Hello,

We build small pumps, fans, gear units and belt conveyors, and we need a flange-mounted three-phase electric motor to drive them. We would take about 30,000 a year. It is a plain workhorse, sold against many others, so price matters a great deal.

It must give 750 W at the shaft all day, in air up to 40 °C, on 50 Hz. Our machines are geared for 850 to 1,000 rpm at full load, in either direction. Some sites have 220 V between lines and some 380 V, so the fitter must be able to change over with hand tools. Supply cables are 8 to 12 mm thick, and some sites need a second cable entry.

The motor hangs horizontally from its flange, with no other support. The flange is FF165 to IEC 60072: 200 mm across, four 12 mm holes on a 165 mm circle at 45 degrees, and a spigot 130 j6 by 3.5 mm. The shaft end is 22 by 50 mm with a 6 mm key, and its shoulder is level with the flange face. On belt drives the shaft is pulled sideways with 600 N at the middle of its end.

Behind the flange face we have 300 mm. Above the shaft's centre we have 140 mm, for the electrical connections and cable entries. Nothing else may stand outside the flange's outline. One fitter lifts the motor into place, so please keep it under 15 kg.

The machines stand in dust and get hosed down, so we need IP55. No finger may reach the moving parts inside. Nobody will grease it, and we expect 20,000 hours from the bearings. Shaft ends must arrive unmarked.

Regards

---

**What the speed and the power fix**

On 50 Hz, a motor with four, six or eight poles has a field that turns at 1,500, 1,000 or 750 rpm. Only six poles fall in the 850 to 1,000 rpm window without a gear. A cage induction motor needs no brushes and no electronics, which suits the price.

I design for about 915 rpm, where 750 W is 750 / 95.8 = 7.8 N m. The rotor is 75.4 mm across in a 76 mm bore, and the core is 80 mm long. The shear stress in the air gap is then 7.8 / (2π × 0.038² × 0.08) = 10.7 kPa.

**Getting the heat out of a closed shell**

I estimate an efficiency of about 68% at best, so some 350 W must leave as heat. The first choice is whether to do without a fan. A shell that fills the whole envelope, 200 mm across and 300 long, has 0.19 m² of side. With fins that double this, at 10 W/m²K and 60 K, it sheds about 230 W. That is too little.

So a fan sits on the rear of the shaft under a cowl. It draws air through a grille and sends it forward along the frame's fins. Nine straight radial blades work in both directions. The fan is 134 mm across in a cowl of 153 inside, which leaves 9.5 mm all round.

The frame is die-cast aluminium A380. Sand-cast iron is the alternative. The 4 mm tube wall alone would go from 0.6 to 1.6 kg, and fins with 2.2 mm tips are too thin for sand. The fins stand in four groups, each parallel to the pull of its own die slide, with 2.5 degrees of draft.

**Holding the core when the frame is hot**

The stator is a pack of 160 coated silicon-steel sheets, 0.5 mm thick, shrunk into the frame with 0.09 mm of interference. Aluminium grows more than steel: 118 mm × 10 millionths × 60 K takes away 0.07 mm of that. A set screw with a 4 mm dog therefore enters a notch in the core, so the core can't turn if the grip fades. A step in the bore stops the core at its front end.

**Winding**

There are 36 slots, with one coil side of 85 turns in each. The wire is 0.6 mm, or 0.66 over the enamel. It fills 85 × 0.66² = 37 mm² of the 49.9 mm² inside the liner, or 74%, and a winding machine needs 75% or less. The next wire, 0.63 mm and about 0.69 over its enamel, would fill 81%. The price is a high current density: 2.3 A / 0.283 mm² = 8.1 A/mm². Slot liners and wedges are polyester film.

**The cage and its alloy**

The cage has 28 bars, cast into the rotor sheets together with both end rings. The bars are skewed by 10 degrees, one stator slot, to smooth the torque. Vanes on the rings stir the air over the coil ends.

I cast the cage in A380, the alloy of the frame, rear shield, terminal box and lid, so one melt serves every die casting. This is the design's most serious compromise. A380 has at least twice the resistance of pure aluminium, and slip follows resistance. The check below shows what that costs.

**Two end shields in two metals**

The belt load acts 44.5 mm in front of the front bearing's centre, and the bearings are 156 mm apart. The front bearing carries 600 × 200.5 / 156 = 770 N and the rear one 170 N.

An aluminium seat of 52 mm would open by about 0.03 mm at 60 K. The front shield is therefore cast iron, which grows much like the bearing steel and keeps the loaded ring seated. The rear ring is lightly loaded and has to slide anyway, so the rear shield can be die-cast aluminium. A wave washer behind it pushes the rotor forward against the front seat and takes up growth.

Three M6 bolts hold each shield. The front bolts lie on a 67.5 mm radius, right at the spigot's edge, so their heads sink into pockets and stay 4.4 mm behind the mounting face.

**Shaft**

The shaft is C45. Bending at the front bearing is 26.7 N m / 1,534 mm³ = 17 MPa. Tripled for the sharp shoulder beside it, that is 52 MPa, against about 200 that C45 bears in endless rotation. The keyed end sees only 15 N m / 1,045 mm³ = 14 MPa. Under the core the shaft is 32 mm thick, and the belt bends it there by about 0.004 mm, against an air gap of 0.3.

**Changing the voltage, keeping the water out**

Each phase winding is made for 220 V. Six studs stand in two rows on a 20 mm grid. Three links across the rows give delta for 220 V, and two of them along one row give star for 380 V. Three leads brought straight out through a gland would be cheaper, but the fitter couldn't reconnect them.

Rubber gaskets under the box and the lid are squeezed from 2 to 1.6 mm, and cast stops set that squeeze. Lip seals close both shaft passages. The top front frame bolt ends inside the box's pedestal, so its hole is blind and no water can follow the thread.

**How 30,000 a year are made**

- Die casting, for the frame, rear shield, box and lid: draft and even walls, then machining only on seats, faces and threads. The frame is bored in one chucking, which keeps both shield seats in line with the core.
- Sand casting, for the flange shield: a web and a hub wall of about 6 mm, then turning and milling.
- Progressive dies, for the sheets.
- Turning, milling, hardening and grinding, for the shaft.
- Deep drawing, for the cowl: generous radii, with holes pierced afterwards.
- Injection moulding, for the fan and shaft cap; compression moulding in phenolic, for the terminal board.
- Simple dies, for links, rating plate, gaskets and liners.

Bearings (6205, sealed), shaft seals, wave washer, key, circlip, glands, lugs and fasteners are bought.

**Order of assembly**

1. Wind and varnish the stator, shrink it into the heated frame, and fit the set screw.
2. Cast the cage into its sheets, press in the shaft, balance it, and press on the bearings.
3. Slide in the rotor. Bolt on the flange shield, then the wave washer and rear shield, and press in the seals.
4. Fit fan, circlip and cowl.
5. Fit gasket, box, board, lugs and links, then glands and lid.
6. Rivet on the rating plate; fit key and shaft cap.

**Against the brief**

- 750 W all day at 40 °C: missed. With the A380 cage the motor overheats before it reaches 750 W.
- 850 to 1,000 rpm at full load: missed. I estimate 9% slip with a pure aluminium cage. Twice that gives about 820 rpm at best. Casting the cage in 99.7% aluminium, with its shape unchanged, cures this miss at about 910 rpm and eases the heat, and I recommend it before release. Whether the winding then stays under its liners' 130 °C has to be worked out, and a heat run must confirm it.
- Either direction: met, by swapping two lines.
- 220 or 380 V with hand tools: met.
- Flange and shaft end: met, to the sizes given.
- Hanging from the flange: met. All 12.5 kg at the far end, plus the belt's pull on the rear bearing, would bend the shield joint with 57 N m. That puts 57 / (1.5 × 0.0675) = 560 N on one M6 bolt, and even grade 4.6 bears 4,500.
- 600 N on the shaft: met by the sums above.
- 20,000 hours: the front bearing's 770 N sideways and up to 215 N of push from the wave washer count together as about 860 N. That gives (14,000 / 860)³ million turns, about 80,000 hours at 900 rpm. The life of its grease is to be tested.
- IP55: to be tested.
- Fingers: met. The grille holes are 8 mm and the air gap at the cowl's mouth is 11, both under the 12 mm test finger.
- 300 mm behind the face: met, 271.
- 140 mm above the centre: met, 126.
- Inside the flange's outline: met. The cowl's screw heads reach a radius of 82 mm, against 100.
- Under 15 kg: met, 12.5.
- Cables and second entry: met, with two glands for 7 to 13 mm.
- Unmarked shaft ends: a plastic cap covers them; to be tested in transport.
- Price: not costed; castings, winding and bought parts need quotes at 30,000 a year before release.

Other weak spots remain. Polyester film is good for about 130 °C, so the liners limit the winding even though the wire could run hotter. The efficiency is low even with a pure aluminium cage. The wave washer is rated at 140 N, but its sizes suggest 157 to 215 N, which the bearings can take. The stud heads under the board are 7 mm from the box's posts; I aimed for 8, and 380 V needs 3.

design.py (build123d, millimetres) builds the pieces and their assembly, and ends with product, the parts list, where each made piece names the folder of its shop programs. Its other words: bodies: what moves as one, the first standing still; joins: how the copies of a body hold; joints: a tree, each at 0 in the pose drawn; flexible: thin and springy; cables: drawn only; order: each copy with the way it comes from, and how far; show: about six seconds of the product at work; stands: false if it is held, hung or bolted down; mounted: what a wall, door or bench holds; in_place: wound, tied or threaded where it sits; yearly: how many are made in a year; spec: the ratings, loads, sizes and flows of such a product. Part 1 of 2:

FILE: design.py
"""Three-phase cage motor, frame 80 with flange FF165: six poles, 0.75 kW, 220/380 V, fan-cooled."""
from functools import cache
from math import cos, degrees, radians, sin, sqrt, tan

from build123d import *


# Stations along the motor's axis, from the flange's face
FRAME_AT, FRAME_L = 22, 148
REAR_AT = FRAME_AT + FRAME_L
CORE_AT, CORE_L = 58, 80
FRONT_BEARING_AT, REAR_BEARING_AT, FAN_AT = 12, 168, 204
BOX_AT, PLATE_AT, EARTH_AT, COWL_SCREW_AT = 68, 99, 66, 183

# Flange FF165 (IEC 60072), spigot j6
FLANGE_D, FLANGE_T, FLANGE_PCD, FLANGE_HOLE = 200, 10, 165, 12
SPIGOT_D, SPIGOT_H, RECESS_D, HUB_FACE, HUB_END = 130, 3.5, 121, 3, 28
POCKET_D, POCKET_DEPTH, POCKET_WALL, SPOTFACE_D, BOSS_D = 19, 10, 4.5, 16, 15

# Frame
TUBE_R, BORE_D, FRONT_BORE_D = 63, 118, 116  # the step between the bores stops the core
FIN_TIP, FIN_DRAFT, FIN_REACH, FIN_ARC = 2.2, 2.5, 70.5, 140  # the tips of each group lie on an arc
SIDE_PITCH, TOP_PITCH = 15.5, 13.5
FIN_RUN, SHORT_FIN_RUN, FIN_RAMP = (8, 147), (35, 123), 11
BOLT_R, LUG_R, LUG_L = 67.5, 6.5, 21
BLIND_THREAD, BLIND_DEPTH = 14, 17  # the top front lug ends inside the pedestal; its hole is blind, so that no water passes the bolt
PEDESTAL_L, PEDESTAL_W, PEDESTAL_TOP, PEDESTAL_WALL = 78, 74, 73, 4
WINDOW_AT, WINDOW_L, WINDOW_W = 51, 12, 30  # for the leads
EARTH_Z, EARTH_THREAD, DRAFT = 64, 7, 1.5
POST_Z, BOND_AT, BOND_Y = 68, 80, 20  # post for the earth lead that bridges the gasket under the box
DOG_AT, DOG_D, DOG_L, NOTCH_DEPTH = 88, 4, 16, 1.5  # a set screw keys the core when heat eases the frame's grip

# Rear shield
REGISTER_D, FRONT_REGISTER_D, REGISTER_L = BORE_D - 0.02, FRONT_BORE_D - 0.02, 5
SHIELD_R = 65.5  # leaves a gap to the cowl that passes air but no finger
SHIELD_H, SHIELD_WALL, NOSE_END, SHIELD_HUB_END, SHIELD_RIBS = 19, 3.5, 24, -3, 6
SHIELD_INSIDE = [(30, SHIELD_HUB_END), (30.8, SHIELD_H - SHIELD_WALL, 1.5), (54.5, SHIELD_H - SHIELD_WALL, 2), (55.3, -REGISTER_L)]
SHIELD_OUTSIDE = [(SHIELD_R, 0), (SHIELD_R - 0.2, 3, 1), (59, 4, 1.5), (58.4, SHIELD_H, 4), (24.5, SHIELD_H, 1.5), (24, NOSE_END)]

# Bearings 6205, sealed and greased for life, in H7 seats, with seals 25 x 40 x 7 and a wave washer
JOURNAL_D, BEARING_D, BEARING_W, BALL_D, BALL_PCD, SEAL_D, SEAL_W = 25, 52, 15, 7.9, 39, 40, 7
JOURNAL_FIT, SEAL_LEAD = JOURNAL_D + 0.01, (0.4, 1)  # journals k6; lead-in of the seals' bores, across and deep
WAVE_H, WAVE_T, WAVES, WAVE_BITE = 2.4, 0.6, 4, 0.2  # 3.6 high when free; it presses into ring and floor
WAVE_AT = REAR_BEARING_AT + BEARING_W
SEAT_FLOOR = WAVE_AT + WAVE_H - REAR_AT

# Shaft end 22 x 50 with key DIN 6885 A 6 x 6
END_D, END_L, KEY_W, KEY_L, KEYWAY_DEPTH = 22, 50, 6, 40, 3.5
KEYWAY_W, KEYWAY_L = KEY_W - 0.03, KEY_L + 0.2  # P9
CORE_SEAT_D, FAN_SEAT_D, FAN_FLAT, FAN_HUB_L = 32, 20, 8.5, 20
GROOVE_AT, GROOVE_D, GROOVE_W = FAN_AT + FAN_HUB_L + 0.2, 19, 1.3  # circlip DIN 471 20 x 1.2
SHAFT_END = FAN_AT + FAN_HUB_L + 5

# Cores, winding and cage
SHEET = 0.5  # silicon steel to EN 10106, with insulating coating C5 on both faces
SHEETS = round(CORE_L / SHEET)
STATOR_D, STATOR_BORE, AIR_GAP, POLES = BORE_D + 0.09, 76, 0.3, 6
SLOTS, SLOT_MOUTH, SLOT_IN, SLOT_CENTRE, SLOT_R = 36, 2.2, 38.8, 49.3, 2.7
LINER_T, LINER_OUT, WEDGE_T, WEDGE_W = 0.25, 3, 0.5, 3.4
SLOT_FLARE, LINER_L, COIL_IN = 180 / SLOTS, CORE_L + 2 * LINER_OUT, SLOT_IN + WEDGE_T
COIL_END, TIERS, TIER_T = 23, (43, 48, 53), 4.5
ROTOR_D, ROTOR_BORE = STATOR_BORE - 2 * AIR_GAP, CORE_SEAT_D - 0.05
BARS, BAR_IN, BAR_OUT, BAR_W, BAR_MOUTH, SKEW = 28, 23, 36.7, (1.4, 4.2), 1.2, 10
BAR_SIDE = [(BAR_IN, BAR_W[0] / 2, 0.5), (BAR_OUT, BAR_W[1] / 2, 1.2), (BAR_OUT, BAR_MOUTH / 2, 0), (ROTOR_D / 2 + 0.5, BAR_MOUTH / 2, 0)]
BAR_POINTS = [(x, -y, r) for x, y, r in BAR_SIDE] + BAR_SIDE[::-1]
RING_R, RING_T, VANES, VANE_H = (21, ROTOR_D / 2), 9, 7, 13

# Fan and cowl
FAN_D, FAN_WALL, FAN_DISH, BLADES, BLADE_H, FAN_GRIP = 134, 2.4, 12, 9, 40, 0.04
COWL_D, COWL_T, COWL_L, COWL_CONE, COWL_END_D = 155, 1, 101, 25, 118
COWL_TURN = 6  # degrees from each shield bolt to its cowl screw, so that their holes pass each other
GRILLE_HOLE, GRILLE_PITCH, GRILLE_R = 8, 10.5, 50
GRILLE = [(x * GRILLE_PITCH, y * GRILLE_PITCH) for x in range(-5, 6) for y in range(-5, 6) if sqrt(x * x + y * y) * GRILLE_PITCH < GRILLE_R]
COWL_SEAT_D = COWL_D - 2 * COWL_T - 0.2

# Terminal box and lid
GASKET_T, GASKET_GAP, GASKET_BAND, GASKET_CORNER = 2, 1.6, 6.5, 23  # 45 Shore A, squeezed by a fifth
BOX_Z, BOX_W, BOX_H, BOX_WALL, BOX_RIM, BOX_RIM_T = PEDESTAL_TOP + GASKET_GAP, 88, 36.5, 2.5, 101, 3
GLAND_PITCH, GLAND_Z, GLAND_D, GLAND_WALL = 40, 18, 20, 6.5  # glands M20 x 1.5
LID_Z, LID_W, LID_WALL, LID_SKIRT, LID_PITCH = BOX_Z + BOX_H + GASKET_GAP, 107, 2, 5, 93
DOME_W, DOME_H, DOME_SLOPE = 92, 11.5, 38
BOX_PITCH, BOX_STOP_D = (62, 58), 8.4
BOX_SCREWS = [(x * BOX_PITCH[0] / 2, y * BOX_PITCH[1] / 2) for x in (-1, 1) for y in (-1, 1)]
GASKET_WINDOW = (*[pitch + BOX_STOP_D + 0.4 for pitch in BOX_PITCH], BOX_STOP_D / 2 + 0.2)
LID_SCREWS = [(x * LID_PITCH / 2, y * LID_PITCH / 2) for x in (-1, 1) for y in (-1, 1)]

# Terminal board
STUD_PITCH, BOARD_L, BOARD_W, BOARD_H, BOARD_WEB, POST_H = 20, 58, 36, 12, 6, 11
SCREW_WELL = 9  # keeps 8 of air between the fixing screws and the links
STUDS = [(x * STUD_PITCH, y * STUD_PITCH / 2) for y in (-1, 1) for x in (-1, 0, 1)]
BOARD_SCREWS, EARTH_POST = [(-STUD_PITCH / 2, 0), (STUD_PITCH / 2, 0)], (10, 33)
LINK_W, LINK_T, LUG_T, LUG_REACH, LEAD_Z, LEAD_D = 9, 1, 0.75, 17, 1.65, 1.8

# Rating plate, earth tag and shaft cap
PLATE_L, PLATE_H, PLATE_T, PLATE_R, PLATE_TILT, RIVET_EDGE, RIVET_D = 68, 49, 0.5, FIN_ARC + 0.3, 6.5, 4.5, 2.5
TAG_PITCH, TAG_W, TAG_T = 9, 9, 0.5
CAP_L, CAP_WALL, COLLAR_D, CAP_VENT = 53, 1.2, 31, 4
CAP_RIBS, CAP_GRIP = 3, 0.25  # ribs inside, and how far the shaft presses them back

# Screws: head across and high (ISO 7045, 4017), nut high; bore, outside and thickness of washers (ISO 7089) and lock washers (DIN 127 B)
PAN = {4: (8, 3.1), 5: (9.5, 3.7)}
HEX_HEAD, NUT_H = {4: (7, 2.8), 6: (10, 4)}, {4: 3.2, 6: 3}
WASHER = {4: (4.3, 9, 0.8), 5: (5.3, 10, 1), 6: (6.4, 12, 1.6)}
LOCK = {4: (4.1, 7.6, 0.9), 5: (5.1, 9.2, 1.2), 6: (6.1, 11.8, 1.6)}
CLEAR = {4: 4.5, 5: 5.5, 6: 6.6}

UP = (Align.CENTER, Align.CENTER, Align.MIN)
DOWN = (Align.CENTER, Align.CENTER, Align.MAX)
ALONG_X = Location(Plane((0, 0, 0), x_dir=(0, 0, 1), z_dir=(1, 0, 0)))  # lays Z along the motor's axis, with X upward


def slope(angle):
    return tan(radians(angle))


def polar(r, angle):
    return r * cos(radians(angle)), r * sin(radians(angle))


def corners(length, width, radius=0):
    return [(i * length / 2, j * width / 2, radius) for i, j in ((1, 1), (-1, 1), (-1, -1), (1, -1))]


def outline(points):
    """A face through points (x, y) or (x, y, corner radius)."""
    with BuildSketch() as sketch:
        Polygon(*[p[:2] for p in points], align=None)
        for x, y, radius in (p for p in points if any(p[2:])):
            fillet(sketch.vertices().sort_by_distance((x, y, 0))[0], radius)
    return sketch.sketch


def turned(points, angle=360):
    """A solid about Z through points (r, z) or (r, z, corner radius)."""
    return Solid.revolve(Plane.XZ * outline(points).face(), angle, Axis.Z)


def tapered(face, height, angle):
    """A face raised along Z; a positive angle draws it in."""
    return Solid.extrude_taper(face.face(), (0, 0, height), angle)


def block(length, width, corner, height, angle):
    """A drafted block that stands on z = 0, with its upright edges rounded."""
    with BuildSketch() as foot:
        RectangleRounded(length, width, corner) if corner else Rectangle(length, width)
    return tapered(foot.sketch, height, angle)


def fin_section(offset):
    """A fin that points along +x, offset from the middle of its group."""
    foot = sqrt((TUBE_R - 3) ** 2 - offset**2)
    tip = FIN_REACH - FIN_ARC + sqrt(FIN_ARC**2 - offset**2)
    half = FIN_TIP / 2 + (tip - foot) * slope(FIN_DRAFT)
    return outline([(foot, offset - half), (tip, offset - FIN_TIP / 2, 0.9), (tip, offset + FIN_TIP / 2, 0.9), (foot, offset + half)])


def finned(fins, run):
    """Fins (direction, offset) on the tube, which run out in a ramp at both ends."""
    with BuildPart() as part:
        with BuildSketch(Plane.YZ) as section:
            Circle(TUBE_R)
            for way, offset in fins:
                add(fin_section(offset), rotation=way)
            fillet([v for v in section.vertices() if abs(Vector(v).length - TUBE_R) < 0.01 and abs(v.Y) > 1], 1.5)
        extrude(amount=FRAME_L)
        ramps = [(0, run[0] - 1), (TUBE_R - 1, run[0] - 1), (TUBE_R + 14, run[0] + FIN_RAMP), (TUBE_R + 14, run[1] - FIN_RAMP), (TUBE_R - 1, run[1] + 1), (0, run[1] + 1)]
        add(turned(ramps), rotation=(0, 90, 0), mode=Mode.INTERSECT)
    return part.part


def lug():
    """A lug from x = 0 for a bolt on the x axis; its flanks run back along -z with draft."""
    flank = LUG_R / cos(radians(DRAFT))
    with BuildPart() as part:
        with BuildSketch(Plane.YZ):
            foot, top = flank + 20 * slope(DRAFT), flank - LUG_R * slope(DRAFT)
            add(outline([(-foot, -20), (foot, -20), (top, LUG_R, LUG_R - 1), (-top, LUG_R, LUG_R - 1)]))
        extrude(amount=LUG_L + 2)
        split(bisect_by=Plane((LUG_L, 0, 0), z_dir=(1, 0, slope(2 * DRAFT))), keep=Keep.BOTTOM)
    return part.part


def well(inset=0):
    """The outline of the pedestal's hollow, which leaves a boss at each corner screw"""
    x, y = PEDESTAL_L / 2 - PEDESTAL_WALL - inset, PEDESTAL_W / 2 - PEDESTAL_WALL - inset
    corner = [(x, y - 9, 2), (x - 9, y - 9, 5.5), (x - 9, y, 2)]
    return [(i * u, j * v, r) for i, j in ((1, 1), (-1, 1), (-1, -1), (1, -1)) for u, v, r in corner[:: i * j]]


LUG_AXES = [polar(BOLT_R, 90 + 120 * k) for k in range(3)]  # y, z
LUG_ENDS = [Pos(x, y, z) * Rot(0, turn, 0) for x, turn in ((0, -90), (FRAME_L, 90)) for y, z in LUG_AXES]  # the top front one first
PLATE_SEAT = Pos(PLATE_AT - FRAME_AT, FIN_ARC - FIN_REACH, 0) * Rot(90 - PLATE_TILT, 0, 0) * Pos(0, 0, PLATE_R)
RIVET_TURN = degrees((PLATE_H / 2 - RIVET_EDGE) / PLATE_R)
RIVETS = [Pos(x * (PLATE_L / 2 - RIVET_EDGE), 0, -PLATE_R) * Rot(a * RIVET_TURN, 0, 0) * Pos(0, 0, PLATE_R) for x in (-1, 1) for a in (-1, 1)]
EARTH_SEAT = Pos(EARTH_AT - FRAME_AT, -PEDESTAL_W / 2 - (PEDESTAL_TOP - EARTH_Z) * slope(DRAFT), EARTH_Z) * Rot(90 - DRAFT, 0, 0)
BOND_SEAT, DOG_SEAT = Pos(BOND_AT - FRAME_AT, BOND_Y, POST_Z), Pos(DOG_AT - FRAME_AT, 0, POST_Z)


def earth_hole():
    """A blind hole M4, so that no water passes the screw."""
    return turned([(0, 0), (2, 0), (2, -EARTH_THREAD), (1.65, -EARTH_THREAD), (1.65, -EARTH_THREAD - 1.4), (0, -EARTH_THREAD - 1.4)])


def frame_body():
    """The outside of the frame along X, from its front face, before bore and holes."""
    row = [k - 2.5 for k in range(6)]
    sides = [(way, k * SIDE_PITCH * up) for way, up in ((0, 1), (180, -1)) for k in row[1:]]
    top, bottom = [(90, k * TOP_PITCH) for k in row], [(270, k * TOP_PITCH) for k in row[1:-1]]
    deck = Pos(BOX_AT - FRAME_AT, 0, PEDESTAL_TOP) * Rot(180, 0, 0)
    with BuildPart() as frame:
        add(finned(sides + top + bottom, FIN_RUN))
        add(finned([(0, row[0] * SIDE_PITCH), (180, -row[0] * SIDE_PITCH)], SHORT_FIN_RUN))
        add(Solid.make_cylinder(TUBE_R, FRAME_L, Plane.YZ))
        # pedestal with its well, and the bosses for two earth screws and the set screw
        add(deck * block(PEDESTAL_L, PEDESTAL_W, 2, 28, -DRAFT))
        with BuildPart(mode=Mode.SUBTRACT):
            loft([deck * outline(well()), deck * Pos(0, 0, 26) * outline(well(1))])
            add(Solid.make_cylinder(TUBE_R, FRAME_L, Plane.YZ), mode=Mode.SUBTRACT)
        add(deck * Pos(EARTH_AT - BOX_AT, PEDESTAL_W / 2 - 7, 2) * block(8, 11, 3, 20, -2))
        with Locations(BOND_SEAT):
            Cone(4.9, 4.5, 12, align=DOWN)
        with Locations(DOG_SEAT):
            Cone(6.4, 6, 7, align=DOWN)
        # three lugs at each end
        for (y, z), way in zip(LUG_AXES, (0, 90, -90)):
            front = Pos(0, y, z) * Rot(way, 0, 0) * lug()
            add([front, front.mirror(Plane.YZ.offset(FRAME_L / 2))])
        split(bisect_by=Plane.XY.offset(PEDESTAL_TOP), keep=Keep.BOTTOM)
        # pads between the fins, under the corners of the rating plate
        with BuildPart():
            for x in (-1, 1):
                for z in (0, 2 * SIDE_PITCH):
                    pad = Pos(PLATE_AT - FRAME_AT + x * (PLATE_L / 2 - RIVET_EDGE), -FIN_REACH - 1, z) * Rot(-90, 0, 0)
                    add(pad * block(6, SIDE_PITCH - 1.5, 0, 24, -DRAFT))
            add(Solid.make_cylinder(PLATE_R, FRAME_L, Plane((0, FIN_ARC - FIN_REACH, 0), z_dir=(1, 0, 0))), mode=Mode.INTERSECT)
        with Locations(Pos(WINDOW_AT - FRAME_AT, 0, TUBE_R + 1) * Rot(180, 0, 0)):
            add(block(WINDOW_L, WINDOW_W, 4, 12, 3), mode=Mode.SUBTRACT)
    return frame.part


def make_frame():
    with BuildPart() as frame:
        add(frame_body())
        front, rear, step = FRONT_BORE_D / 2, BORE_D / 2, CORE_AT - FRAME_AT
        bore = [(front + 0.5, 0), (front, 0.5), (front, step), (rear, step), (rear, FRAME_L - 1), (rear + 0.5, FRAME_L)]
        add(ALONG_X * turned([(0, 0), *bore, (0, FRAME_L)]), mode=Mode.SUBTRACT)
        with Locations(LUG_ENDS[0]):
            CounterBoreHole(2.5, 3, BLIND_THREAD, BLIND_DEPTH)
        with Locations(LUG_ENDS[1:]):
            Cylinder(3, LUG_L + 1, align=DOWN, mode=Mode.SUBTRACT)
        with Locations([(BOX_AT - FRAME_AT + x, y, PEDESTAL_TOP) for x, y in BOX_SCREWS]):
            CounterBoreHole(2.1, 2.5, 11, 18)
        with Locations(EARTH_SEAT, BOND_SEAT):
            add(earth_hole(), mode=Mode.SUBTRACT)
        with Locations(DOG_SEAT):
            Cylinder(3, POST_Z - rear + 1, align=DOWN, mode=Mode.SUBTRACT)
        with Locations([PLATE_SEAT * rivet for rivet in RIVETS]):
            Cylinder(RIVET_D / 2, 6, align=DOWN, mode=Mode.SUBTRACT)
    return frame.part


def make_flange_shield():
    seal, seat, register, spigot, rim = SEAL_D / 2, BEARING_D / 2, FRONT_REGISTER_D / 2, SPIGOT_D / 2, FLANGE_D / 2
    lip = FRAME_AT + REGISTER_L
    with BuildPart() as shield:
        add(turned([(seal, HUB_FACE + SEAL_LEAD[1]), (seal + SEAL_LEAD[0], HUB_FACE), (24, HUB_FACE), (25.5, 6.5, 2), (RECESS_D / 2 - 1.5, 9.5, 4), (RECESS_D / 2, -SPIGOT_H),
                    (spigot - 0.5, -SPIGOT_H), (spigot, 0.5 - SPIGOT_H), (spigot, 0), (rim - 0.5, 0), (rim, 0.5), (rim, FLANGE_T),
                    (66, FLANGE_T, 3), (TUBE_R + 1, FRAME_AT), (register, FRAME_AT), (register, lip - 0.5), (register - 0.5, lip), (53.5, lip),
                    (53, 15.5, 3), (33, 13.5, 3), (32, HUB_END), (seat + 0.5, HUB_END), (seat, HUB_END - 0.5), (seat, FRONT_BEARING_AT), (seal, FRONT_BEARING_AT)]))
        boss = POCKET_D / 2 + POCKET_WALL
        with BuildPart():  # the spigot's ring runs round each bolt pocket
            with PolarLocations(BOLT_R, 3):
                add(turned([(0, -SPIGOT_H), (boss, -SPIGOT_H), (boss + 0.5, POCKET_DEPTH), (0, POCKET_DEPTH)]))
            Cylinder(spigot - 1, 4 * POCKET_DEPTH, mode=Mode.INTERSECT)
        with PolarLocations(BOLT_R, 3):
            add(turned([(0, 1), (boss, 1), (boss - 0.4, POCKET_DEPTH + 3, 3), (BOSS_D / 2, FRAME_AT), (0, FRAME_AT)]))
            add(pocket(), mode=Mode.SUBTRACT)
            Cylinder(SPOTFACE_D / 2, POCKET_DEPTH, align=UP, mode=Mode.SUBTRACT)
            Hole(CLEAR[6] / 2)
        with PolarLocations(FLANGE_PCD / 2, 4, 45):
            Hole(FLANGE_HOLE / 2)
    return shield.part


def pocket():
    return turned([(0, -7), (POCKET_D / 2 + 0.3, -7), (POCKET_D / 2 - 0.3, POCKET_DEPTH - 2, 1), (0, POCKET_DEPTH - 2)])


def make_rear_shield():
    seal, seat, register = SEAL_D / 2, BEARING_D / 2, REGISTER_D / 2
    with BuildPart() as shield:
        add(shield_ears())
        Cylinder(COWL_SEAT_D / 2, SHIELD_H, align=UP, mode=Mode.INTERSECT)
        add(turned([(seal, SEAT_FLOOR), (seat, SEAT_FLOOR), (seat, SHIELD_HUB_END + 0.5), (seat + 0.5, SHIELD_HUB_END), *SHIELD_INSIDE,
                    (register - 0.5, -REGISTER_L), (register, 0.5 - REGISTER_L), (register, 0), *SHIELD_OUTSIDE,
                    (seal + SEAL_LEAD[0], NOSE_END), (seal, NOSE_END - SEAL_LEAD[1])]))
        add(shield_ribs())
        with PolarLocations(BOLT_R, 3):
            Hole(CLEAR[6] / 2)
        with Locations(cowl_screws(COWL_SEAT_D / 2, COWL_SCREW_AT - REAR_AT)):
            Cylinder(2, 9, align=DOWN, mode=Mode.SUBTRACT)
    return shield.part


def shield_ears():
    """Three ears, each for a shield bolt and a cowl screw, as cast."""
    reach = COWL_SEAT_D / 2 + 0.8
    ear = outline([(56.5, -2.5), (61, -2.5), (63, -6.5), (73.5, -6.5, 5), (73.5, 3.4), polar(reach, COWL_TURN - 3.3), polar(reach, COWL_TURN + 3.3), polar(66, COWL_TURN + 3.7), (61, 2.5), (56.5, 2.5)])
    return [Rot(0, 0, 120 * k) * tapered(ear, SHIELD_H, DRAFT) for k in range(3)]


def shield_ribs():
    rib = Pos(42.5, 0, 4) * block(26, 2.4, 0, SHIELD_H - 5, -2)
    return [Rot(0, 0, (k + 0.5) * 360 / SHIELD_RIBS) * rib for k in range(SHIELD_RIBS)]


def cowl_screws(r, z):
    return [Rot(0, 0, COWL_TURN + 120 * k) * Pos(r, 0, z) * Rot(0, 90, 0) for k in range(3)]


def slot_half(x, inset=0):
    """Half the width of a stator slot at the radius x; the teeth between the slots have parallel flanks."""
    return (SLOT_R - inset) / cos(radians(SLOT_FLARE)) - (SLOT_CENTRE - x) * slope(SLOT_FLARE)


def slot(start, inset=0):
    """A slot along +x, from the radius start to its round bottom."""
    near, (back, half) = slot_half(start, inset), polar(SLOT_R - inset, 90 + SLOT_FLARE)
    with BuildSketch() as face:
        with BuildLine():
            Polyline((SLOT_CENTRE + back, half), (start, near), (start, -near), (SLOT_CENTRE + back, -half))
            ThreePointArc((SLOT_CENTRE + back, -half), (SLOT_CENTRE + SLOT_R - inset, 0), (SLOT_CENTRE + back, half))
        make_face()
    return face.sketch

def make_stator_sheet():
    with BuildPart() as sheet:
        with BuildSketch():
            Circle(STATOR_D / 2)
            Circle(STATOR_BORE / 2, mode=Mode.SUBTRACT)
            with PolarLocations(0, SLOTS, 180 / SLOTS):
                add(slot(SLOT_IN), mode=Mode.SUBTRACT)
            with PolarLocations(SLOT_IN, SLOTS, 180 / SLOTS):
                Rectangle(4, SLOT_MOUTH, mode=Mode.SUBTRACT)
            with Locations((STATOR_D / 2, 0)):
                RectangleRounded(2 * NOTCH_DEPTH, DOG_D + 0.6, 0.5, mode=Mode.SUBTRACT)
        extrude(amount=SHEET)
    return sheet.part


def make_slot_liner():
    with BuildPart() as liner:
        with BuildSketch():
            add(slot(COIL_IN))
            add(slot(SLOT_IN, LINER_T), mode=Mode.SUBTRACT)
        extrude(amount=LINER_L)
    return liner.part


def make_slot_wedge():
    with BuildPart() as wedge:
        Box(LINER_L, WEDGE_W, WEDGE_T, align=UP)
    return wedge.part


def make_winding(tier):
    """One phase: six coils of 85 turns over five slots, in series, north and south in turn."""
    bend, span = LINER_L / 2 + 1, 5 * 360 / SLOTS
    head, end = bend + 7, CORE_L / 2 + COIL_END
    inner, outer = tier - TIER_T / 2, tier + TIER_T / 2
    with BuildPart() as leg:
        extrude(slot(COIL_IN, LINER_T), amount=bend, dir=(0, 0, 1))
        loft([Pos(COIL_IN + 6.5, 0, bend) * outline(corners(13, 5)), Pos(tier, 0, head) * outline(corners(TIER_T - 0.2, 5))])
    with BuildPart() as coil:
        with PolarLocations(0, 2, -span / 2, 2 * span):
            add(leg.part)
        add(turned([(inner, head), (outer, head), (outer, end - 1), (outer - 1, end), (inner + 1, end), (inner, end - 1)], span + 8), rotation=(0, 0, -span / 2 - 4))
        mirror(about=Plane.XY)
    with BuildPart() as phase:
        with PolarLocations(0, POLES, 180 / POLES):
            add(coil.part)
        jumper = [(tier - 0.5, 4 - end), (tier + 0.5, 4 - end), (tier + 0.5, 5 - end), (tier - 0.5, 5 - end)]
        add(turned(jumper, 360 - 360 / POLES), rotation=(0, 0, 180 / POLES))
    return phase.part


def make_rotor_sheet():
    with BuildPart() as sheet:
        with BuildSketch():
            Circle(ROTOR_D / 2)
            Circle(ROTOR_BORE / 2, mode=Mode.SUBTRACT)
            with PolarLocations(0, BARS):
                add(outline(BAR_POINTS), mode=Mode.SUBTRACT)
        extrude(amount=SHEET)
    return sheet.part


def cage_bars():
    section = outline([(min(x, ROTOR_D / 2 - 0.05), y, r) for x, y, r in BAR_POINTS])
    bar = Solid.make_loft([Pos(0, 0, k * CORE_L) * Rot(0, 0, k * SKEW) * section.wire() for k in (0, 0.5, 1)])
    return [Rot(0, 0, 360 / BARS * k) * bar for k in range(BARS)]


def make_cage():
    """Skewed bars between two end rings with vanes and balancing pegs."""
    inner, outer = RING_R
    with BuildPart() as ring:
        add(turned([(inner, 0), (outer, 0), (outer - 0.4, RING_T, 1), (inner + 0.6, RING_T, 1)]))
        with Locations((0, 0, RING_T)):
            with PolarLocations((inner + outer) / 2, VANES):
                add(block(11, 3.2, 1.2, VANE_H, 2))
            with PolarLocations((inner + outer) / 2, VANES, 180 / VANES):
                Cone(2.2, 1.9, 6, align=UP)
    with BuildPart() as cage:
        add([Rot(180, 0, 0) * ring.part, Pos(0, 0, CORE_L) * Rot(0, 0, SKEW) * ring.part, *cage_bars()])
    return cage.part


def make_shaft():
    """Along Z, from the shoulder of the shaft end."""
    steps = [(END_D, -END_L, 0), (JOURNAL_FIT, 0, FRONT_BEARING_AT + BEARING_W), (CORE_SEAT_D, FRONT_BEARING_AT + BEARING_W, REAR_BEARING_AT), (JOURNAL_FIT, REAR_BEARING_AT, FAN_AT), (FAN_SEAT_D, FAN_AT, SHAFT_END)]
    with BuildPart() as shaft:
        for d, start, end in steps:
            with Locations((0, 0, start)):
                Cylinder(d / 2, end - start, align=UP)
        chamfer([e for e in shaft.edges().filter_by(GeomType.CIRCLE) if (round(2 * e.radius), round(e.center().Z)) in
                 [(round(d), start) for d, start, _ in steps[:3]] + [(round(d), end) for d, _, end in steps[2:]]], 0.6)
        add(turned([(GROOVE_D / 2, GROOVE_AT), (FAN_SEAT_D, GROOVE_AT), (FAN_SEAT_D, GROOVE_AT + GROOVE_W), (GROOVE_D / 2, GROOVE_AT + GROOVE_W)]), mode=Mode.SUBTRACT)
        with BuildSketch(Plane.YZ.offset(END_D / 2 - KEYWAY_DEPTH)):
            with Locations((0, -END_L / 2)):
                SlotOverall(KEYWAY_L, KEYWAY_W, rotation=90)
        extrude(amount=KEY_W, mode=Mode.SUBTRACT)
        with Locations((FAN_FLAT, 0, FAN_AT)):
            Box(FAN_SEAT_D, FAN_SEAT_D, SHAFT_END - FAN_AT, align=(Align.MIN, Align.CENTER, Align.MIN), mode=Mode.SUBTRACT)
    return shaft.part


def make_fan():
    rim, hub = FAN_D / 2, FAN_SEAT_D / 2 + 3
    with BuildPart() as fan:
        with BuildPart():
            with PolarLocations((rim + hub) / 2 - 1, BLADES):
                add(block(rim - hub, 2.2, 0, BLADE_H, 0.6))
            add(turned([(hub - 1, FAN_DISH + 1), (rim - 1.5, 1), (rim - 2.5, BLADE_H - 1, 5), (38, BLADE_H - 1, 8), (hub - 1, FAN_HUB_L - 3)]), mode=Mode.INTERSECT)
        add(turned([(0, 0), (hub - 0.4, 0), (hub, FAN_DISH, 1), (rim - 3, 0), (rim, 0), (rim - 0.1, FAN_WALL), (rim - 3, FAN_WALL), (hub, FAN_DISH + FAN_WALL, 1), (hub - 0.2, FAN_HUB_L), (0, FAN_HUB_L)]))
        with BuildSketch():
            Circle(FAN_SEAT_D / 2 + 0.4)
            split(bisect_by=Plane.YZ.offset(FAN_FLAT + 0.3), keep=Keep.BOTTOM)
        extrude(amount=FAN_HUB_L, taper=0.55, mode=Mode.SUBTRACT)
        with PolarLocations(FAN_SEAT_D / 2 - FAN_GRIP + 1, 3, 60):  # straight ribs centre the hub and grip along its length
            Cylinder(1, FAN_HUB_L, align=UP)
    return fan.part


def cowl_form(inset):
    """The solid inside the cowl's outer skin (inset 0) or its inner skin (inset COWL_T)."""
    r, lean = COWL_D / 2 - inset, (COWL_D - COWL_END_D) / 2 / COWL_CONE
    knee, corner = inset * (sqrt(1 + lean**2) - 1) / lean, inset * (sqrt(1 + lean**2) - lean)
    return turned([(0, 0), (r, 0), (r, COWL_L - COWL_CONE - knee, 7 - inset), (COWL_END_D / 2 - corner, COWL_L - inset, 6 - inset), (0, COWL_L - inset)])


def make_cowl():
    with BuildPart() as cowl:
        add(cowl_form(0))
        add(cowl_form(COWL_T), mode=Mode.SUBTRACT)
        with Locations([(x, y, COWL_L - 2 * COWL_T) for x, y in GRILLE]):
            add(block(GRILLE_HOLE, GRILLE_HOLE, 1, 3 * COWL_T, 0), mode=Mode.SUBTRACT)
        with Locations(cowl_screws(COWL_D / 2, COWL_SCREW_AT - REAR_AT)):
            Cylinder(CLEAR[4] / 2, 4 * COWL_T, mode=Mode.SUBTRACT)
    return cowl.part


def tub(width, corner, height, angle, edge):
    """A square block that opens upward from z = 0, with its bottom edges rounded."""
    body = block(width, width, corner, height, -angle)
    return body.fillet(edge, body.faces().sort_by(Axis.Z)[0].edges())


GLAND_SEATS = [Pos(x * GLAND_PITCH / 2, -BOX_W / 2 - GLAND_Z * slope(DRAFT), GLAND_Z) * Rot(90 + DRAFT, 0, 0) for x in (-1, 1)]


def box_body():
    """The terminal box before its holes."""
    with BuildPart() as box:
        add(tub(BOX_W, 8, BOX_H, DRAFT, 5.5))
        with Locations(BOX_SCREWS):  # stops that set the gasket's squeeze
            Cone(BOX_STOP_D / 2 - 0.1, BOX_STOP_D / 2, GASKET_GAP, align=DOWN)
        with Locations(Pos(0, 0, BOX_H) * Rot(180, 0, 0)):
            add(block(BOX_RIM, BOX_RIM, 4, BOX_RIM_T, 3))
            with Locations(LID_SCREWS):
                Cone(3.8, 3.6, 5.5, align=UP)
        with BuildPart(mode=Mode.SUBTRACT):
            add(Pos(0, 0, BOX_WALL) * tub(BOX_W - 2 * BOX_WALL, 5.5, BOX_H, DRAFT, 3))
            with Locations([(x * GLAND_PITCH / 2, -BOX_W / 2 - 4, 0) for x in (-1, 1)]):  # pads for the glands' threads
                add(block(29, 2 * GLAND_WALL + 8, 2, BOX_H - 4, DRAFT), mode=Mode.SUBTRACT)
            with Locations(*BOARD_SCREWS, EARTH_POST):
                Cone(4.8, 4.2, POST_H, align=UP, mode=Mode.SUBTRACT)
        with Locations((WINDOW_AT - BOX_AT - 5, 0, 0)):
            add(block(WINDOW_L, WINDOW_W, 4, BOX_WALL + 1, -3), mode=Mode.SUBTRACT)
    return box.part


def make_box():
    with BuildPart() as box:
        add(box_body())
        with Locations(GLAND_SEATS):
            Cylinder(GLAND_D / 2, 2 * GLAND_WALL + 4, mode=Mode.SUBTRACT)
        with Locations(BOX_SCREWS):
            Hole(CLEAR[5] / 2)
        with Locations(*LID_SCREWS, *BOARD_SCREWS):
            Hole(2)
        add(Pos(*EARTH_POST, POST_H) * earth_hole(), mode=Mode.SUBTRACT)
    return box.part


def dome(inset):
    """The lid's dome, or the room under it, above the rim's top at z = 0."""
    shift = inset * slope((90 - DOME_SLOPE) / 2)
    body = block(DOME_W - 2 * shift, DOME_W - 2 * shift, 15 - shift, DOME_H, DOME_SLOPE)
    return Pos(0, 0, -inset) * body.fillet(6 - inset, body.faces().sort_by(Axis.Z)[-1].edges())


def make_lid():
    """Stands with its gasket face on z = 0."""
    with BuildPart() as lid:
        with Locations(Pos(0, 0, LID_WALL) * Rot(180, 0, 0)):
            add(tub(LID_W - 2.5, 5.5, LID_WALL + LID_SKIRT, 6, 2))
        add(Pos(0, 0, LID_WALL) * dome(0))
        fillet(lid.faces().filter_by(Plane.XY).sort_by(Axis.Z)[1].inner_wires()[0].edges(), 3)
        add(Rot(180, 0, 0) * tub(BOX_RIM + 0.6, 4, LID_SKIRT, 6, 0.6), mode=Mode.SUBTRACT)
        add(Pos(0, 0, LID_WALL) * dome(LID_WALL), mode=Mode.SUBTRACT)
        with Locations(LID_SCREWS):
            Cone(3.6, 3.8, GASKET_GAP, align=DOWN)  # stops that set the gasket's squeeze
            Hole(CLEAR[4] / 2)
    return lid.part


def make_base_gasket():
    with BuildPart() as gasket:
        with BuildSketch():
            RectangleRounded(PEDESTAL_L, PEDESTAL_W, 2)
            RectangleRounded(*GASKET_WINDOW, mode=Mode.SUBTRACT)
        extrude(amount=GASKET_T)
    return gasket.part


def make_lid_gasket():
    with BuildPart() as gasket:
        with BuildSketch():
            RectangleRounded(BOX_RIM, BOX_RIM, GASKET_CORNER)
            RectangleRounded(BOX_RIM - 2 * GASKET_BAND, BOX_RIM - 2 * GASKET_BAND, GASKET_CORNER - GASKET_BAND, mode=Mode.SUBTRACT)
        extrude(amount=GASKET_T)
    return gasket.part


def make_board():
    """The studs' heads sit in hexagon pockets underneath, the fixing screws in wells on top."""
    with BuildPart() as board:
        add(block(BOARD_L, BOARD_W, 4, BOARD_H, DRAFT))
        with BuildSketch():
            with Locations(STUDS):
                RegularPolygon(HEX_HEAD[4][0] / 2 + 0.25, 6, major_radius=False)
        extrude(amount=BOARD_H - BOARD_WEB, taper=1, mode=Mode.SUBTRACT)
        with Locations([(x, y, BOARD_H - SCREW_WELL) for x, y in BOARD_SCREWS]):
            Cone(4.8, 5, SCREW_WELL, align=UP, mode=Mode.SUBTRACT)
            Cone(2.3, 2.15, BOARD_H - SCREW_WELL, align=DOWN, mode=Mode.SUBTRACT)
        with Locations([(x, y, BOARD_H) for x, y in STUDS]):
            Cone(2.15, 2.3, BOARD_WEB, align=DOWN, mode=Mode.SUBTRACT)
    return board.part


def make_link():
    with BuildPart() as link:
        with BuildSketch():
            SlotCenterToCenter(STUD_PITCH, LINK_W)
            with GridLocations(STUD_PITCH, 0, 2, 1):
                Circle(CLEAR[4] / 2, mode=Mode.SUBTRACT)
        extrude(amount=LINK_T)
    return link.part


def make_earth_tag():
    with BuildPart() as tag:
        with BuildSketch():
            with Locations((TAG_PITCH / 2, 0)):
                SlotCenterToCenter(TAG_PITCH, TAG_W)
            Circle(CLEAR[4] / 2, mode=Mode.SUBTRACT)
        extrude(amount=TAG_T)
    return tag.part


def make_rating_plate():
    """Curved about X; the middle of its back is the origin."""
    turn = degrees(PLATE_H / PLATE_R)
    with BuildPart() as plate:
        with BuildSketch(Plane.XZ):
            Rectangle(PLATE_L, PLATE_T, align=(Align.CENTER, Align.MIN))
        revolve(axis=Axis((0, 0, -PLATE_R), (1, 0, 0)), revolution_arc=turn / 2)
        mirror(about=Plane.XZ)
        with Locations(RIVETS):
            Cylinder(RIVET_D / 2 + 0.2, 4 * PLATE_T, mode=Mode.SUBTRACT)
    return plate.part


def cap_form(wall):
    """The cap's outside, or with no wall the room for shaft and key; the mouth is at z = 0."""
    with BuildPart() as form:
        length = CAP_L - CAP_WALL + wall
        r = END_D / 2 + wall
        add(turned([(0, 0), (r + 0.65, 0), (r + 0.15, length, 0.4 + wall), (0, length)]))
        with Locations((END_D / 2 - 1, 0)):
            add(block(8.2 + 2 * wall, KEY_W + 1.2 + 2 * wall, 0.6 + wall, length - 3, 0.5))
    return form.part


def make_cap():
    with BuildPart() as cap:
        add(cap_form(CAP_WALL))
        Cone(COLLAR_D / 2 + 0.5, COLLAR_D / 2 + 0.3, 1.6, align=UP)
        with BuildPart(mode=Mode.SUBTRACT):
            add(cap_form(0))
            with PolarLocations(END_D / 2 + 1, CAP_RIBS, 180 / CAP_RIBS):
                Cone(CAP_GRIP + 0.5, CAP_GRIP + 1, CAP_L - CAP_WALL, align=UP, mode=Mode.SUBTRACT)
        Hole(CAP_VENT / 2)
    return cap.part


# Bought parts
def hexagon(flats, height):
    with BuildPart() as part:
        with BuildSketch():
            RegularPolygon(flats / 2, 6, major_radius=False)
        extrude(amount=height)
        edge = 0.06 * flats
        add(turned([(0, 0), (flats / 2 - 0.05, 0), (0.6 * flats, edge), (0.6 * flats, height - edge), (flats / 2 - 0.05, height), (0, height)]), mode=Mode.INTERSECT)
    return part.part


def ring(bore, outside, height):
    return turned([(bore / 2, 0), (outside / 2, 0), (outside / 2, height), (bore / 2, height)])


def shank(d, length):
    return turned([(0, 0), (0, -length), (0.4 * d, -length), (d / 2, 0.1 * d - length), (d / 2, 0)])


@cache
def make_pan_screw(d, length):
    across, high = PAN[d]
    with BuildPart() as screw:
        add([turned([(0, 0), (across / 2, 0), (across / 2, high, 0.6 * high), (0, high)]), shank(d, length)])
        with Locations((0, 0, high)):
            for angle in (0, 90):
                Box(d, 0.2 * d, high, rotation=(0, 0, angle), mode=Mode.SUBTRACT)
    return screw.part


@cache
def make_hex_bolt(d, length):
    with BuildPart() as bolt:
        add([hexagon(*HEX_HEAD[d]), shank(d, length)])
    return bolt.part


def make_set_screw():
    with BuildPart() as screw:
        add(turned([(0, 0), (3, 0), (3, 3.5 - DOG_L), (DOG_D / 2, 3 - DOG_L), (DOG_D / 2, -DOG_L), (0, -DOG_L)]))
        with BuildSketch():
            RegularPolygon(1.5, 6, major_radius=False)
        extrude(amount=-3.5, mode=Mode.SUBTRACT)
    return screw.part


@cache
def make_nut(d):
    with BuildPart() as nut:
        add(hexagon(HEX_HEAD[d][0], NUT_H[d]))
        Hole(d / 2)
    return nut.part


@cache
def make_washer(d):
    return ring(*WASHER[d])


@cache
def make_lock_washer(d):
    with BuildPart() as washer:
        add(ring(*LOCK[d]))
        Box(12, 0.3, 6, rotation=(30, 0, 0), align=(Align.MIN, Align.CENTER, Align.CENTER), mode=Mode.SUBTRACT)
    return washer.part


def make_rivet():
    return turned([(0, -5), (1, -5), (RIVET_D / 2 + 0.02, -4.5), (RIVET_D / 2 + 0.02, 0), (2.3, 0), (2.3, 1.6, 1.5), (0, 1.6)])


def make_bearing_ring(inner):
    """The inner ring with its raceway, or the outer ring with the track of its balls."""
    with BuildPart() as part:
        add(ring(JOURNAL_D, 33.6, BEARING_W) if inner else ring(34.1, BEARING_D, BEARING_W))
        with Locations((0, 0, BEARING_W / 2)):
            Torus(BALL_PCD / 2, BALL_D / 2 + (0.03 if inner else 0), mode=Mode.SUBTRACT if inner else Mode.ADD)
    return part.part


def make_shaft_seal():
    """As it sits; when free, its outside is larger and its two lips are smaller"""
    r, out = JOURNAL_D / 2, SEAL_D / 2
    return turned([(r + 1.5, 0), (out - 0.5, 0), (out, 0.7), (out, SEAL_W), (out - 2, SEAL_W), (out - 2, 2), (r + 2.5, 2), (r + 2.5, 6.5), (r + 1.5, 6.5), (r, 5), (r + 1.5, 2), (r, 0.6), (r, 0.3)])


def make_wave_washer():
    wave = (WAVE_H - WAVE_T) / 2 + WAVE_BITE
    rims = [Edge.make_spline([(*polar(d / 2, a), wave + wave * cos(radians(WAVES * a))) for a in range(0, 360, 10)], periodic=True) for d in (43.5, 51.6)]
    with BuildPart() as washer:
        extrude(Face.make_surface_from_curves(*rims), amount=WAVE_T, dir=(0, 0, 1))
    return washer.part


def make_key():
    with BuildPart() as key:
        with BuildSketch():
            SlotOverall(KEY_L, KEY_W)
        extrude(amount=KEY_W)
        chamfer(key.edges().filter_by(Plane.XY), 0.3)
    return key.part


def make_circlip():
    r = GROOVE_D / 2
    with BuildPart() as clip:
        with BuildSketch() as flat:
            with Locations((0, 0.52)):
                Circle(r + 2.08)
            with Locations((-3.8, -0.6 * r), (3.8, -0.6 * r)):
                Rectangle(4, r + 4, align=(Align.CENTER, Align.MAX))
            Circle(r + 4, mode=Mode.INTERSECT)
            Circle(r, mode=Mode.SUBTRACT)
            Rectangle(3.6, r + 8, align=(Align.CENTER, Align.MAX), mode=Mode.SUBTRACT)
            fillet(flat.vertices(), 0.39)
            with Locations((-3.8, -10.85), (3.8, -10.85)):
                Circle(1, mode=Mode.SUBTRACT)
        extrude(amount=1.2)
    return clip.part


def make_gland_body():
    with BuildPart() as body:
        add(Pos(0, 0, 1) * hexagon(26, 5.5))
        add(turned([(0, -8), (9.3, -8), (GLAND_D / 2, -7.3), (GLAND_D / 2, 2), (10.6, 2), (10.6, 18), (0, 18)]))
        add(turned([(0, -8), (6.9, -8), (6.9, 6.5), (8.6, 6.5), (8.6, 18), (0, 18)]), mode=Mode.SUBTRACT)
    return body.part


def make_gland_seal():
    """The sleeve, shut by its blanking skin until a cable is fitted."""
    return turned([(6.5, 6.5), (8.6, 6.5), (8.6, 21), (7.3, 28.5), (0, 28.5), (0, 27.5), (6.5, 27.5)])


def make_gland_nut():
    with BuildPart() as nut:
        add(Pos(0, 0, 7) * hexagon(24.5, 12))
        add(turned([(0, 8), (12, 8), (12, 30, 3.5), (0, 30)]))
        add(turned([(0, 7), (10.6, 7), (10.6, 18.1), (8.6, 21), (7.3, 28.5), (7.3, 30), (0, 30)]), mode=Mode.SUBTRACT)
    return nut.part


def make_ring_lug():
    with BuildPart() as terminal:
        with BuildSketch():
            Circle(4)
            Rectangle(8, 2.8, align=(Align.MIN, Align.CENTER))
            Circle(2.15, mode=Mode.SUBTRACT)
        extrude(amount=LUG_T)
        add(Pos(LUG_REACH, 0, LEAD_Z) * Rot(0, -90, 0) * ring(LEAD_D, 4.3, 10))
    return terminal.part


# Places
AXIS_Z = FLANGE_D / 2
FRAME = Pos(FRAME_AT, 0, AXIS_Z)
BOX = Pos(BOX_AT, 0, AXIS_Z + BOX_Z)
BOARD_TOP = POST_H + BOARD_H
LUG_Z = BOARD_TOP + NUT_H[4]
PHASE_TURNS = (20, 0, -20)  # 60 electrical degrees apart; L1, L2, L3 on U1, V1, W1 turn the shaft clockwise, seen from its end (IEC 60034-8)
PHASE_SENSE = (1, -1, 1)  # V is fed from its other end, which puts the three fields 120 apart


def axial(x, turn=0, r=0):
    """A place at station x with Z along the motor's axis, r out from it, turned from the top toward the glands."""
    return Pos(x, 0, AXIS_Z) * ALONG_X * Rot(0, 0, turn) * Pos(r, 0, 0)


def over(seat, *washers):
    """The place on top of washers that lie on a seat."""
    return seat * Pos(0, 0, sum(size[2] for size in washers))


def copies(name, count):
    return [f"{name}-{k + 1}" for k in range(count)]


if __name__ == "__main__":
    flip = Rot(180, 0, 0)
    stator_sheet, rotor_sheet, liner, wedge = make_stator_sheet(), make_rotor_sheet(), make_slot_liner(), make_slot_wedge()
    inner_ring, outer_ring, seal = make_bearing_ring(True), make_bearing_ring(False), make_shaft_seal()

    slots = [(k + 0.5) * 360 / SLOTS for k in range(SLOTS)]
    front_bolts = [axial(POCKET_DEPTH, 120 * k, BOLT_R) * flip for k in range(3)]
    rear_bolts = [axial(REAR_AT + SHIELD_H, 120 * k, BOLT_R) for k in range(3)]
    cowl_seats = [axial(0) * seat for seat in cowl_screws(COWL_D / 2, COWL_SCREW_AT)]
    lid_seats = [Pos(BOX_AT + x, y, AXIS_Z + LID_Z + LID_WALL) for x, y in LID_SCREWS]
    bond_seats = [FRAME * BOND_SEAT, BOX * Pos(*EARTH_POST, POST_H)]
    earth_seats = [FRAME * EARTH_SEAT * Pos(0, 0, TAG_T), *[seat * Pos(0, 0, LUG_T) for seat in bond_seats]]
    studs = [BOX * Pos(x, y) for x, y in STUDS]
    terminal_seats = [stud * Pos(0, 0, LUG_Z + LUG_T + LINK_T) for stud in studs]
    box_seats = [BOX * Pos(x, y, BOX_WALL) for x, y in BOX_SCREWS]
    board_seats = [BOX * Pos(x, y, BOARD_TOP - SCREW_WELL) for x, y in BOARD_SCREWS]
    squeeze = (GASKET_T - GASKET_GAP) / 2
    assembly = Compound(children=[
        FRAME * make_frame(),  # Frame-1
        axial(0) * make_flange_shield(),  # Flange shield-1
        axial(REAR_AT) * make_rear_shield(),  # Rear shield-1
        *[seat * make_washer(6) for seat in rear_bolts],  # Rear washer
        *[seat * make_lock_washer(6) for seat in front_bolts + [over(seat, WASHER[6]) for seat in rear_bolts]],  # Lock washer
        *[over(seat, LOCK[6]) * make_hex_bolt(6, 25) for seat in front_bolts],  # Front bolt
        *[over(seat, WASHER[6], LOCK[6]) * make_hex_bolt(6, 35) for seat in rear_bolts],  # Rear bolt
        axial(DOG_AT, 0, STATOR_D / 2 - NOTCH_DEPTH + DOG_L) * Rot(0, 90, 0) * make_set_screw(),  # Set screw-1
        FRAME * DOG_SEAT * make_nut(6),  # Lock nut-1
        *[axial(CORE_AT + k * SHEET) * stator_sheet for k in range(SHEETS)],  # Stator sheet
        *[axial(CORE_AT - LINER_OUT, a) * liner for a in slots],  # Slot liner
        *[axial(CORE_AT + CORE_L / 2, a, SLOT_IN) * Rot(0, 90, 0) * wedge for a in slots],  # Slot wedge
        axial(CORE_AT + CORE_L / 2, PHASE_TURNS[0]) * make_winding(TIERS[0]),  # Winding U-1
        axial(CORE_AT + CORE_L / 2, PHASE_TURNS[1]) * make_winding(TIERS[1]),  # Winding V-1
        axial(CORE_AT + CORE_L / 2, PHASE_TURNS[2]) * make_winding(TIERS[2]),  # Winding W-1
        axial(0) * make_shaft(),  # Shaft-1
        *[axial(CORE_AT + k * SHEET, SKEW * (k + 0.5) / SHEETS) * rotor_sheet for k in range(SHEETS)],  # Rotor sheet
        axial(CORE_AT) * make_cage(),  # Cage-1
        *[axial(x) * inner_ring for x in (FRONT_BEARING_AT, REAR_BEARING_AT)],  # Bearing inner ring
        *[axial(x) * outer_ring for x in (FRONT_BEARING_AT, REAR_BEARING_AT)],  # Bearing outer ring
        axial(WAVE_AT - WAVE_BITE) * make_wave_washer(),  # Wave washer-1
        axial(HUB_FACE) * seal,  # Shaft seal-1
        axial(REAR_AT + NOSE_END) * flip * seal,  # Shaft seal-2
        axial(-END_L / 2, 0, END_D / 2 - KEYWAY_DEPTH) * Rot(0, 90, 0) * make_key(),  # Key-1
        axial(0) * flip * make_cap(),  # Shaft cap-1
        axial(FAN_AT) * make_fan(),  # Fan-1
        axial(GROOVE_AT + 0.05, 90) * make_circlip(),  # Circlip-1
        axial(REAR_AT) * make_cowl(),  # Cowl-1
        *[seat * make_washer(4) for seat in cowl_seats],  # Cowl washer
        *[over(seat, WASHER[4]) * make_lock_washer(4) for seat in cowl_seats],  # Cowl lock washer
        *[over(seat, WASHER[4], LOCK[4]) * make_pan_screw(4, 10) for seat in cowl_seats],  # Cowl screw
        Pos(BOX_AT, 0, AXIS_Z + PEDESTAL_TOP - squeeze) * make_base_gasket(),  # Base gasket-1
        BOX * make_box(),  # Terminal box-1
        *[seat * make_washer(5) for seat in box_seats],  # Box washer
        *[over(seat, WASHER[5]) * make_lock_washer(5) for seat in box_seats],  # Box lock washer
        *[over(seat, WASHER[5], LOCK[5]) * make_pan_screw(5, 16) for seat in box_seats],  # Box screw
        BOX * Pos(0, 0, POST_H) * make_board(),  # Terminal board-1
        *[seat * make_washer(4) for seat in board_seats],  # Board washer
        *[over(seat, WASHER[4]) * make_lock_washer(4) for seat in board_seats],  # Board lock washer
        *[over(seat, WASHER[4], LOCK[4]) * make_pan_screw(4, 12) for seat in board_seats],  # Board screw
        *[stud * Pos(0, 0, BOARD_TOP - BOARD_WEB) * flip * make_hex_bolt(4, 20) for stud in studs],  # Terminal stud
        *[seat * make_nut(4) for seat in [stud * Pos(0, 0, BOARD_TOP) for stud in studs] + [over(seat, WASHER[4], LOCK[4]) for seat in terminal_seats]],  # Terminal nut
        *[BOX * Pos(x, y, LUG_Z) * Rot(0, 0, 90 if y > 0 else -90) * make_ring_lug() for x, y in STUDS],  # Ring lug
        *[BOX * Pos(x, 0, LUG_Z + LUG_T) * Rot(0, 0, 90) * make_link() for x, _ in STUDS[:3]],  # Link
        *[seat * make_washer(4) for seat in terminal_seats],  # Terminal washer
        *[over(seat, WASHER[4]) * make_lock_washer(4) for seat in terminal_seats],  # Terminal lock washer
        FRAME * EARTH_SEAT * make_earth_tag(),  # Earth tag-1
        *[seat * Rot(0, 0, 180) * make_ring_lug() for seat in bond_seats],  # Earth lug
        *[seat * make_washer(4) for seat in earth_seats],  # Earth washer
        *[over(seat, WASHER[4]) * make_lock_washer(4) for seat in earth_seats],  # Earth lock washer
        *[over(seat, WASHER[4], LOCK[4]) * make_pan_screw(4, 8) for seat in earth_seats],  # Earth screw
        *[BOX * seat * ring(GLAND_D + 0.2, 25, 1) for seat in GLAND_SEATS],  # Gland ring
        *[BOX * seat * make_gland_body() for seat in GLAND_SEATS],  # Gland body
        *[BOX * seat * make_gland_seal() for seat in GLAND_SEATS],  # Gland seal
        *[BOX * seat * make_gland_nut() for seat in GLAND_SEATS],  # Gland nut
        BOX * Pos(0, 0, BOX_H - squeeze) * make_lid_gasket(),  # Lid gasket-1
        Pos(BOX_AT, 0, AXIS_Z + LID_Z) * make_lid(),  # Lid-1
        *[seat * make_lock_washer(4) for seat in lid_seats],  # Lid lock washer
        *[over(seat, LOCK[4]) * make_pan_screw(4, 10) for seat in lid_seats],  # Lid screw
        FRAME * PLATE_SEAT * make_rating_plate(),  # Rating plate-1
        *[FRAME * PLATE_SEAT * rivet * Pos(0, 0, PLATE_T) * make_rivet() for rivet in RIVETS],  # Plate rivet
    ])

SILVER = "#a9abb0 paint"
GLAND = "long-nosed nylon cable gland M20 x 1.5 with blanking seal, for cable 7 to 13 mm, IP68"
WIRE = {"bought": "enamelled copper winding wire 0.6, class F, one phase 220 V 2.3 A", "material": "copper", "finish": "copper", "grams": 410}
LUG = {"bought": "sleeved ring lug for an M4 stud, 0.5 to 1.5 mm2, 19 A", "material": "copper, tinned", "finish": "tin", "grams": 0.6}
STATOR_SHEETS, ROTOR_SHEETS = copies("Stator sheet", SHEETS), copies("Rotor sheet", SHEETS)
LINERS, WEDGES, WINDINGS = copies("Slot liner", SLOTS), copies("Slot wedge", SLOTS), ["Winding U-1", "Winding V-1", "Winding W-1"]
SLOT_PHASES = [WINDINGS[k] for k in (1, 0, 0, 2, 2, 1)] * POLES
FRONT, REAR, ABOVE, BELOW = [-1, 0, 0], [1, 0, 0], [0, 0, 1], [0, 0, -1]


def put(names, way, travel):
    return {"put": names, "from": list(way), "travel": travel}


def screwed(name, numbers, way, travel):
    """Washers, then lock washers, then screws."""
    return [put([f"{name} {part}-{k}" for k in numbers], way, travel) for part in ("washer", "lock washer", "screw")]


def outward(place):
    return list(place.z_axis.direction)


def cable(colour, points):
    """A lead of 0.75 mm2 with class F insulation, crimped in its lugs"""
    return {"d": LEAD_D, "finish": f"{colour} plastic", "through": [["stator", [x, y, AXIS_Z + z], way] for x, y, z, way in points]}


def lead(stud, phase, end):
    """From the lug on a stud, past the board and down the pedestal, to the start (-1) or finish (1) of a phase."""
    x, y = STUDS[stud]
    side, face = y / abs(y), CORE_AT - COIL_END
    lane = side * (2 + 3 * (stud % 3))
    height = sqrt((FRONT_BORE_D / 2 - 1.4) ** 2 - lane**2)  # between the coil ends and the frame
    up, across = polar(TIERS[phase], PHASE_TURNS[phase] - 8 * end * PHASE_SENSE[phase])
    return cable(("brown", "black", "grey")[phase], [
        (BOX_AT + x, y + LUG_REACH * side, BOX_Z + LUG_Z + LEAD_Z, [0, side, 0]), (BOX_AT + x - 4, y + 21 * side, BOX_Z + 20, [-0.3, -0.3 * side, -1]),
        (BOX_AT + x - 8, 22 * side, BOX_Z + 8, [-1, -0.4 * side, 0]), (WINDOW_AT - 3, lane, BOX_Z, BELOW), (WINDOW_AT, lane, TUBE_R - 2, BELOW),
        (WINDOW_AT - 6, lane, height, FRONT), (face, lane, height, FRONT), (face, -across, up, REAR)])


def earth_lead():
    x, y = EARTH_POST
    return cable("green and yellow", [
        (BOX_AT + x - LUG_REACH, y, BOX_Z + POST_H + LEAD_Z, FRONT), (WINDOW_AT + 2, 22, BOX_Z + 5, [-0.5, -1, 0]),
        (WINDOW_AT - 4, 12, BOX_Z, BELOW), (BOND_AT - LUG_REACH, BOND_Y, POST_Z + LEAD_Z, REAR)])


def made(name, material, finish, **more):
    return {name: {"folder": name.lower().replace(" ", "_"), "material": material, "finish": finish, **more}}


def lock_washer(d, grams):
    return {"bought": f"spring lock washer M{d}, DIN 127 B, {' x '.join(map(str, LOCK[d]))}", "material": "zinc steel", "finish": "zinc steel", "grams": grams}


product = {
    "name": "Flanged three-phase induction motor, frame 80",
    "yearly": 30000,
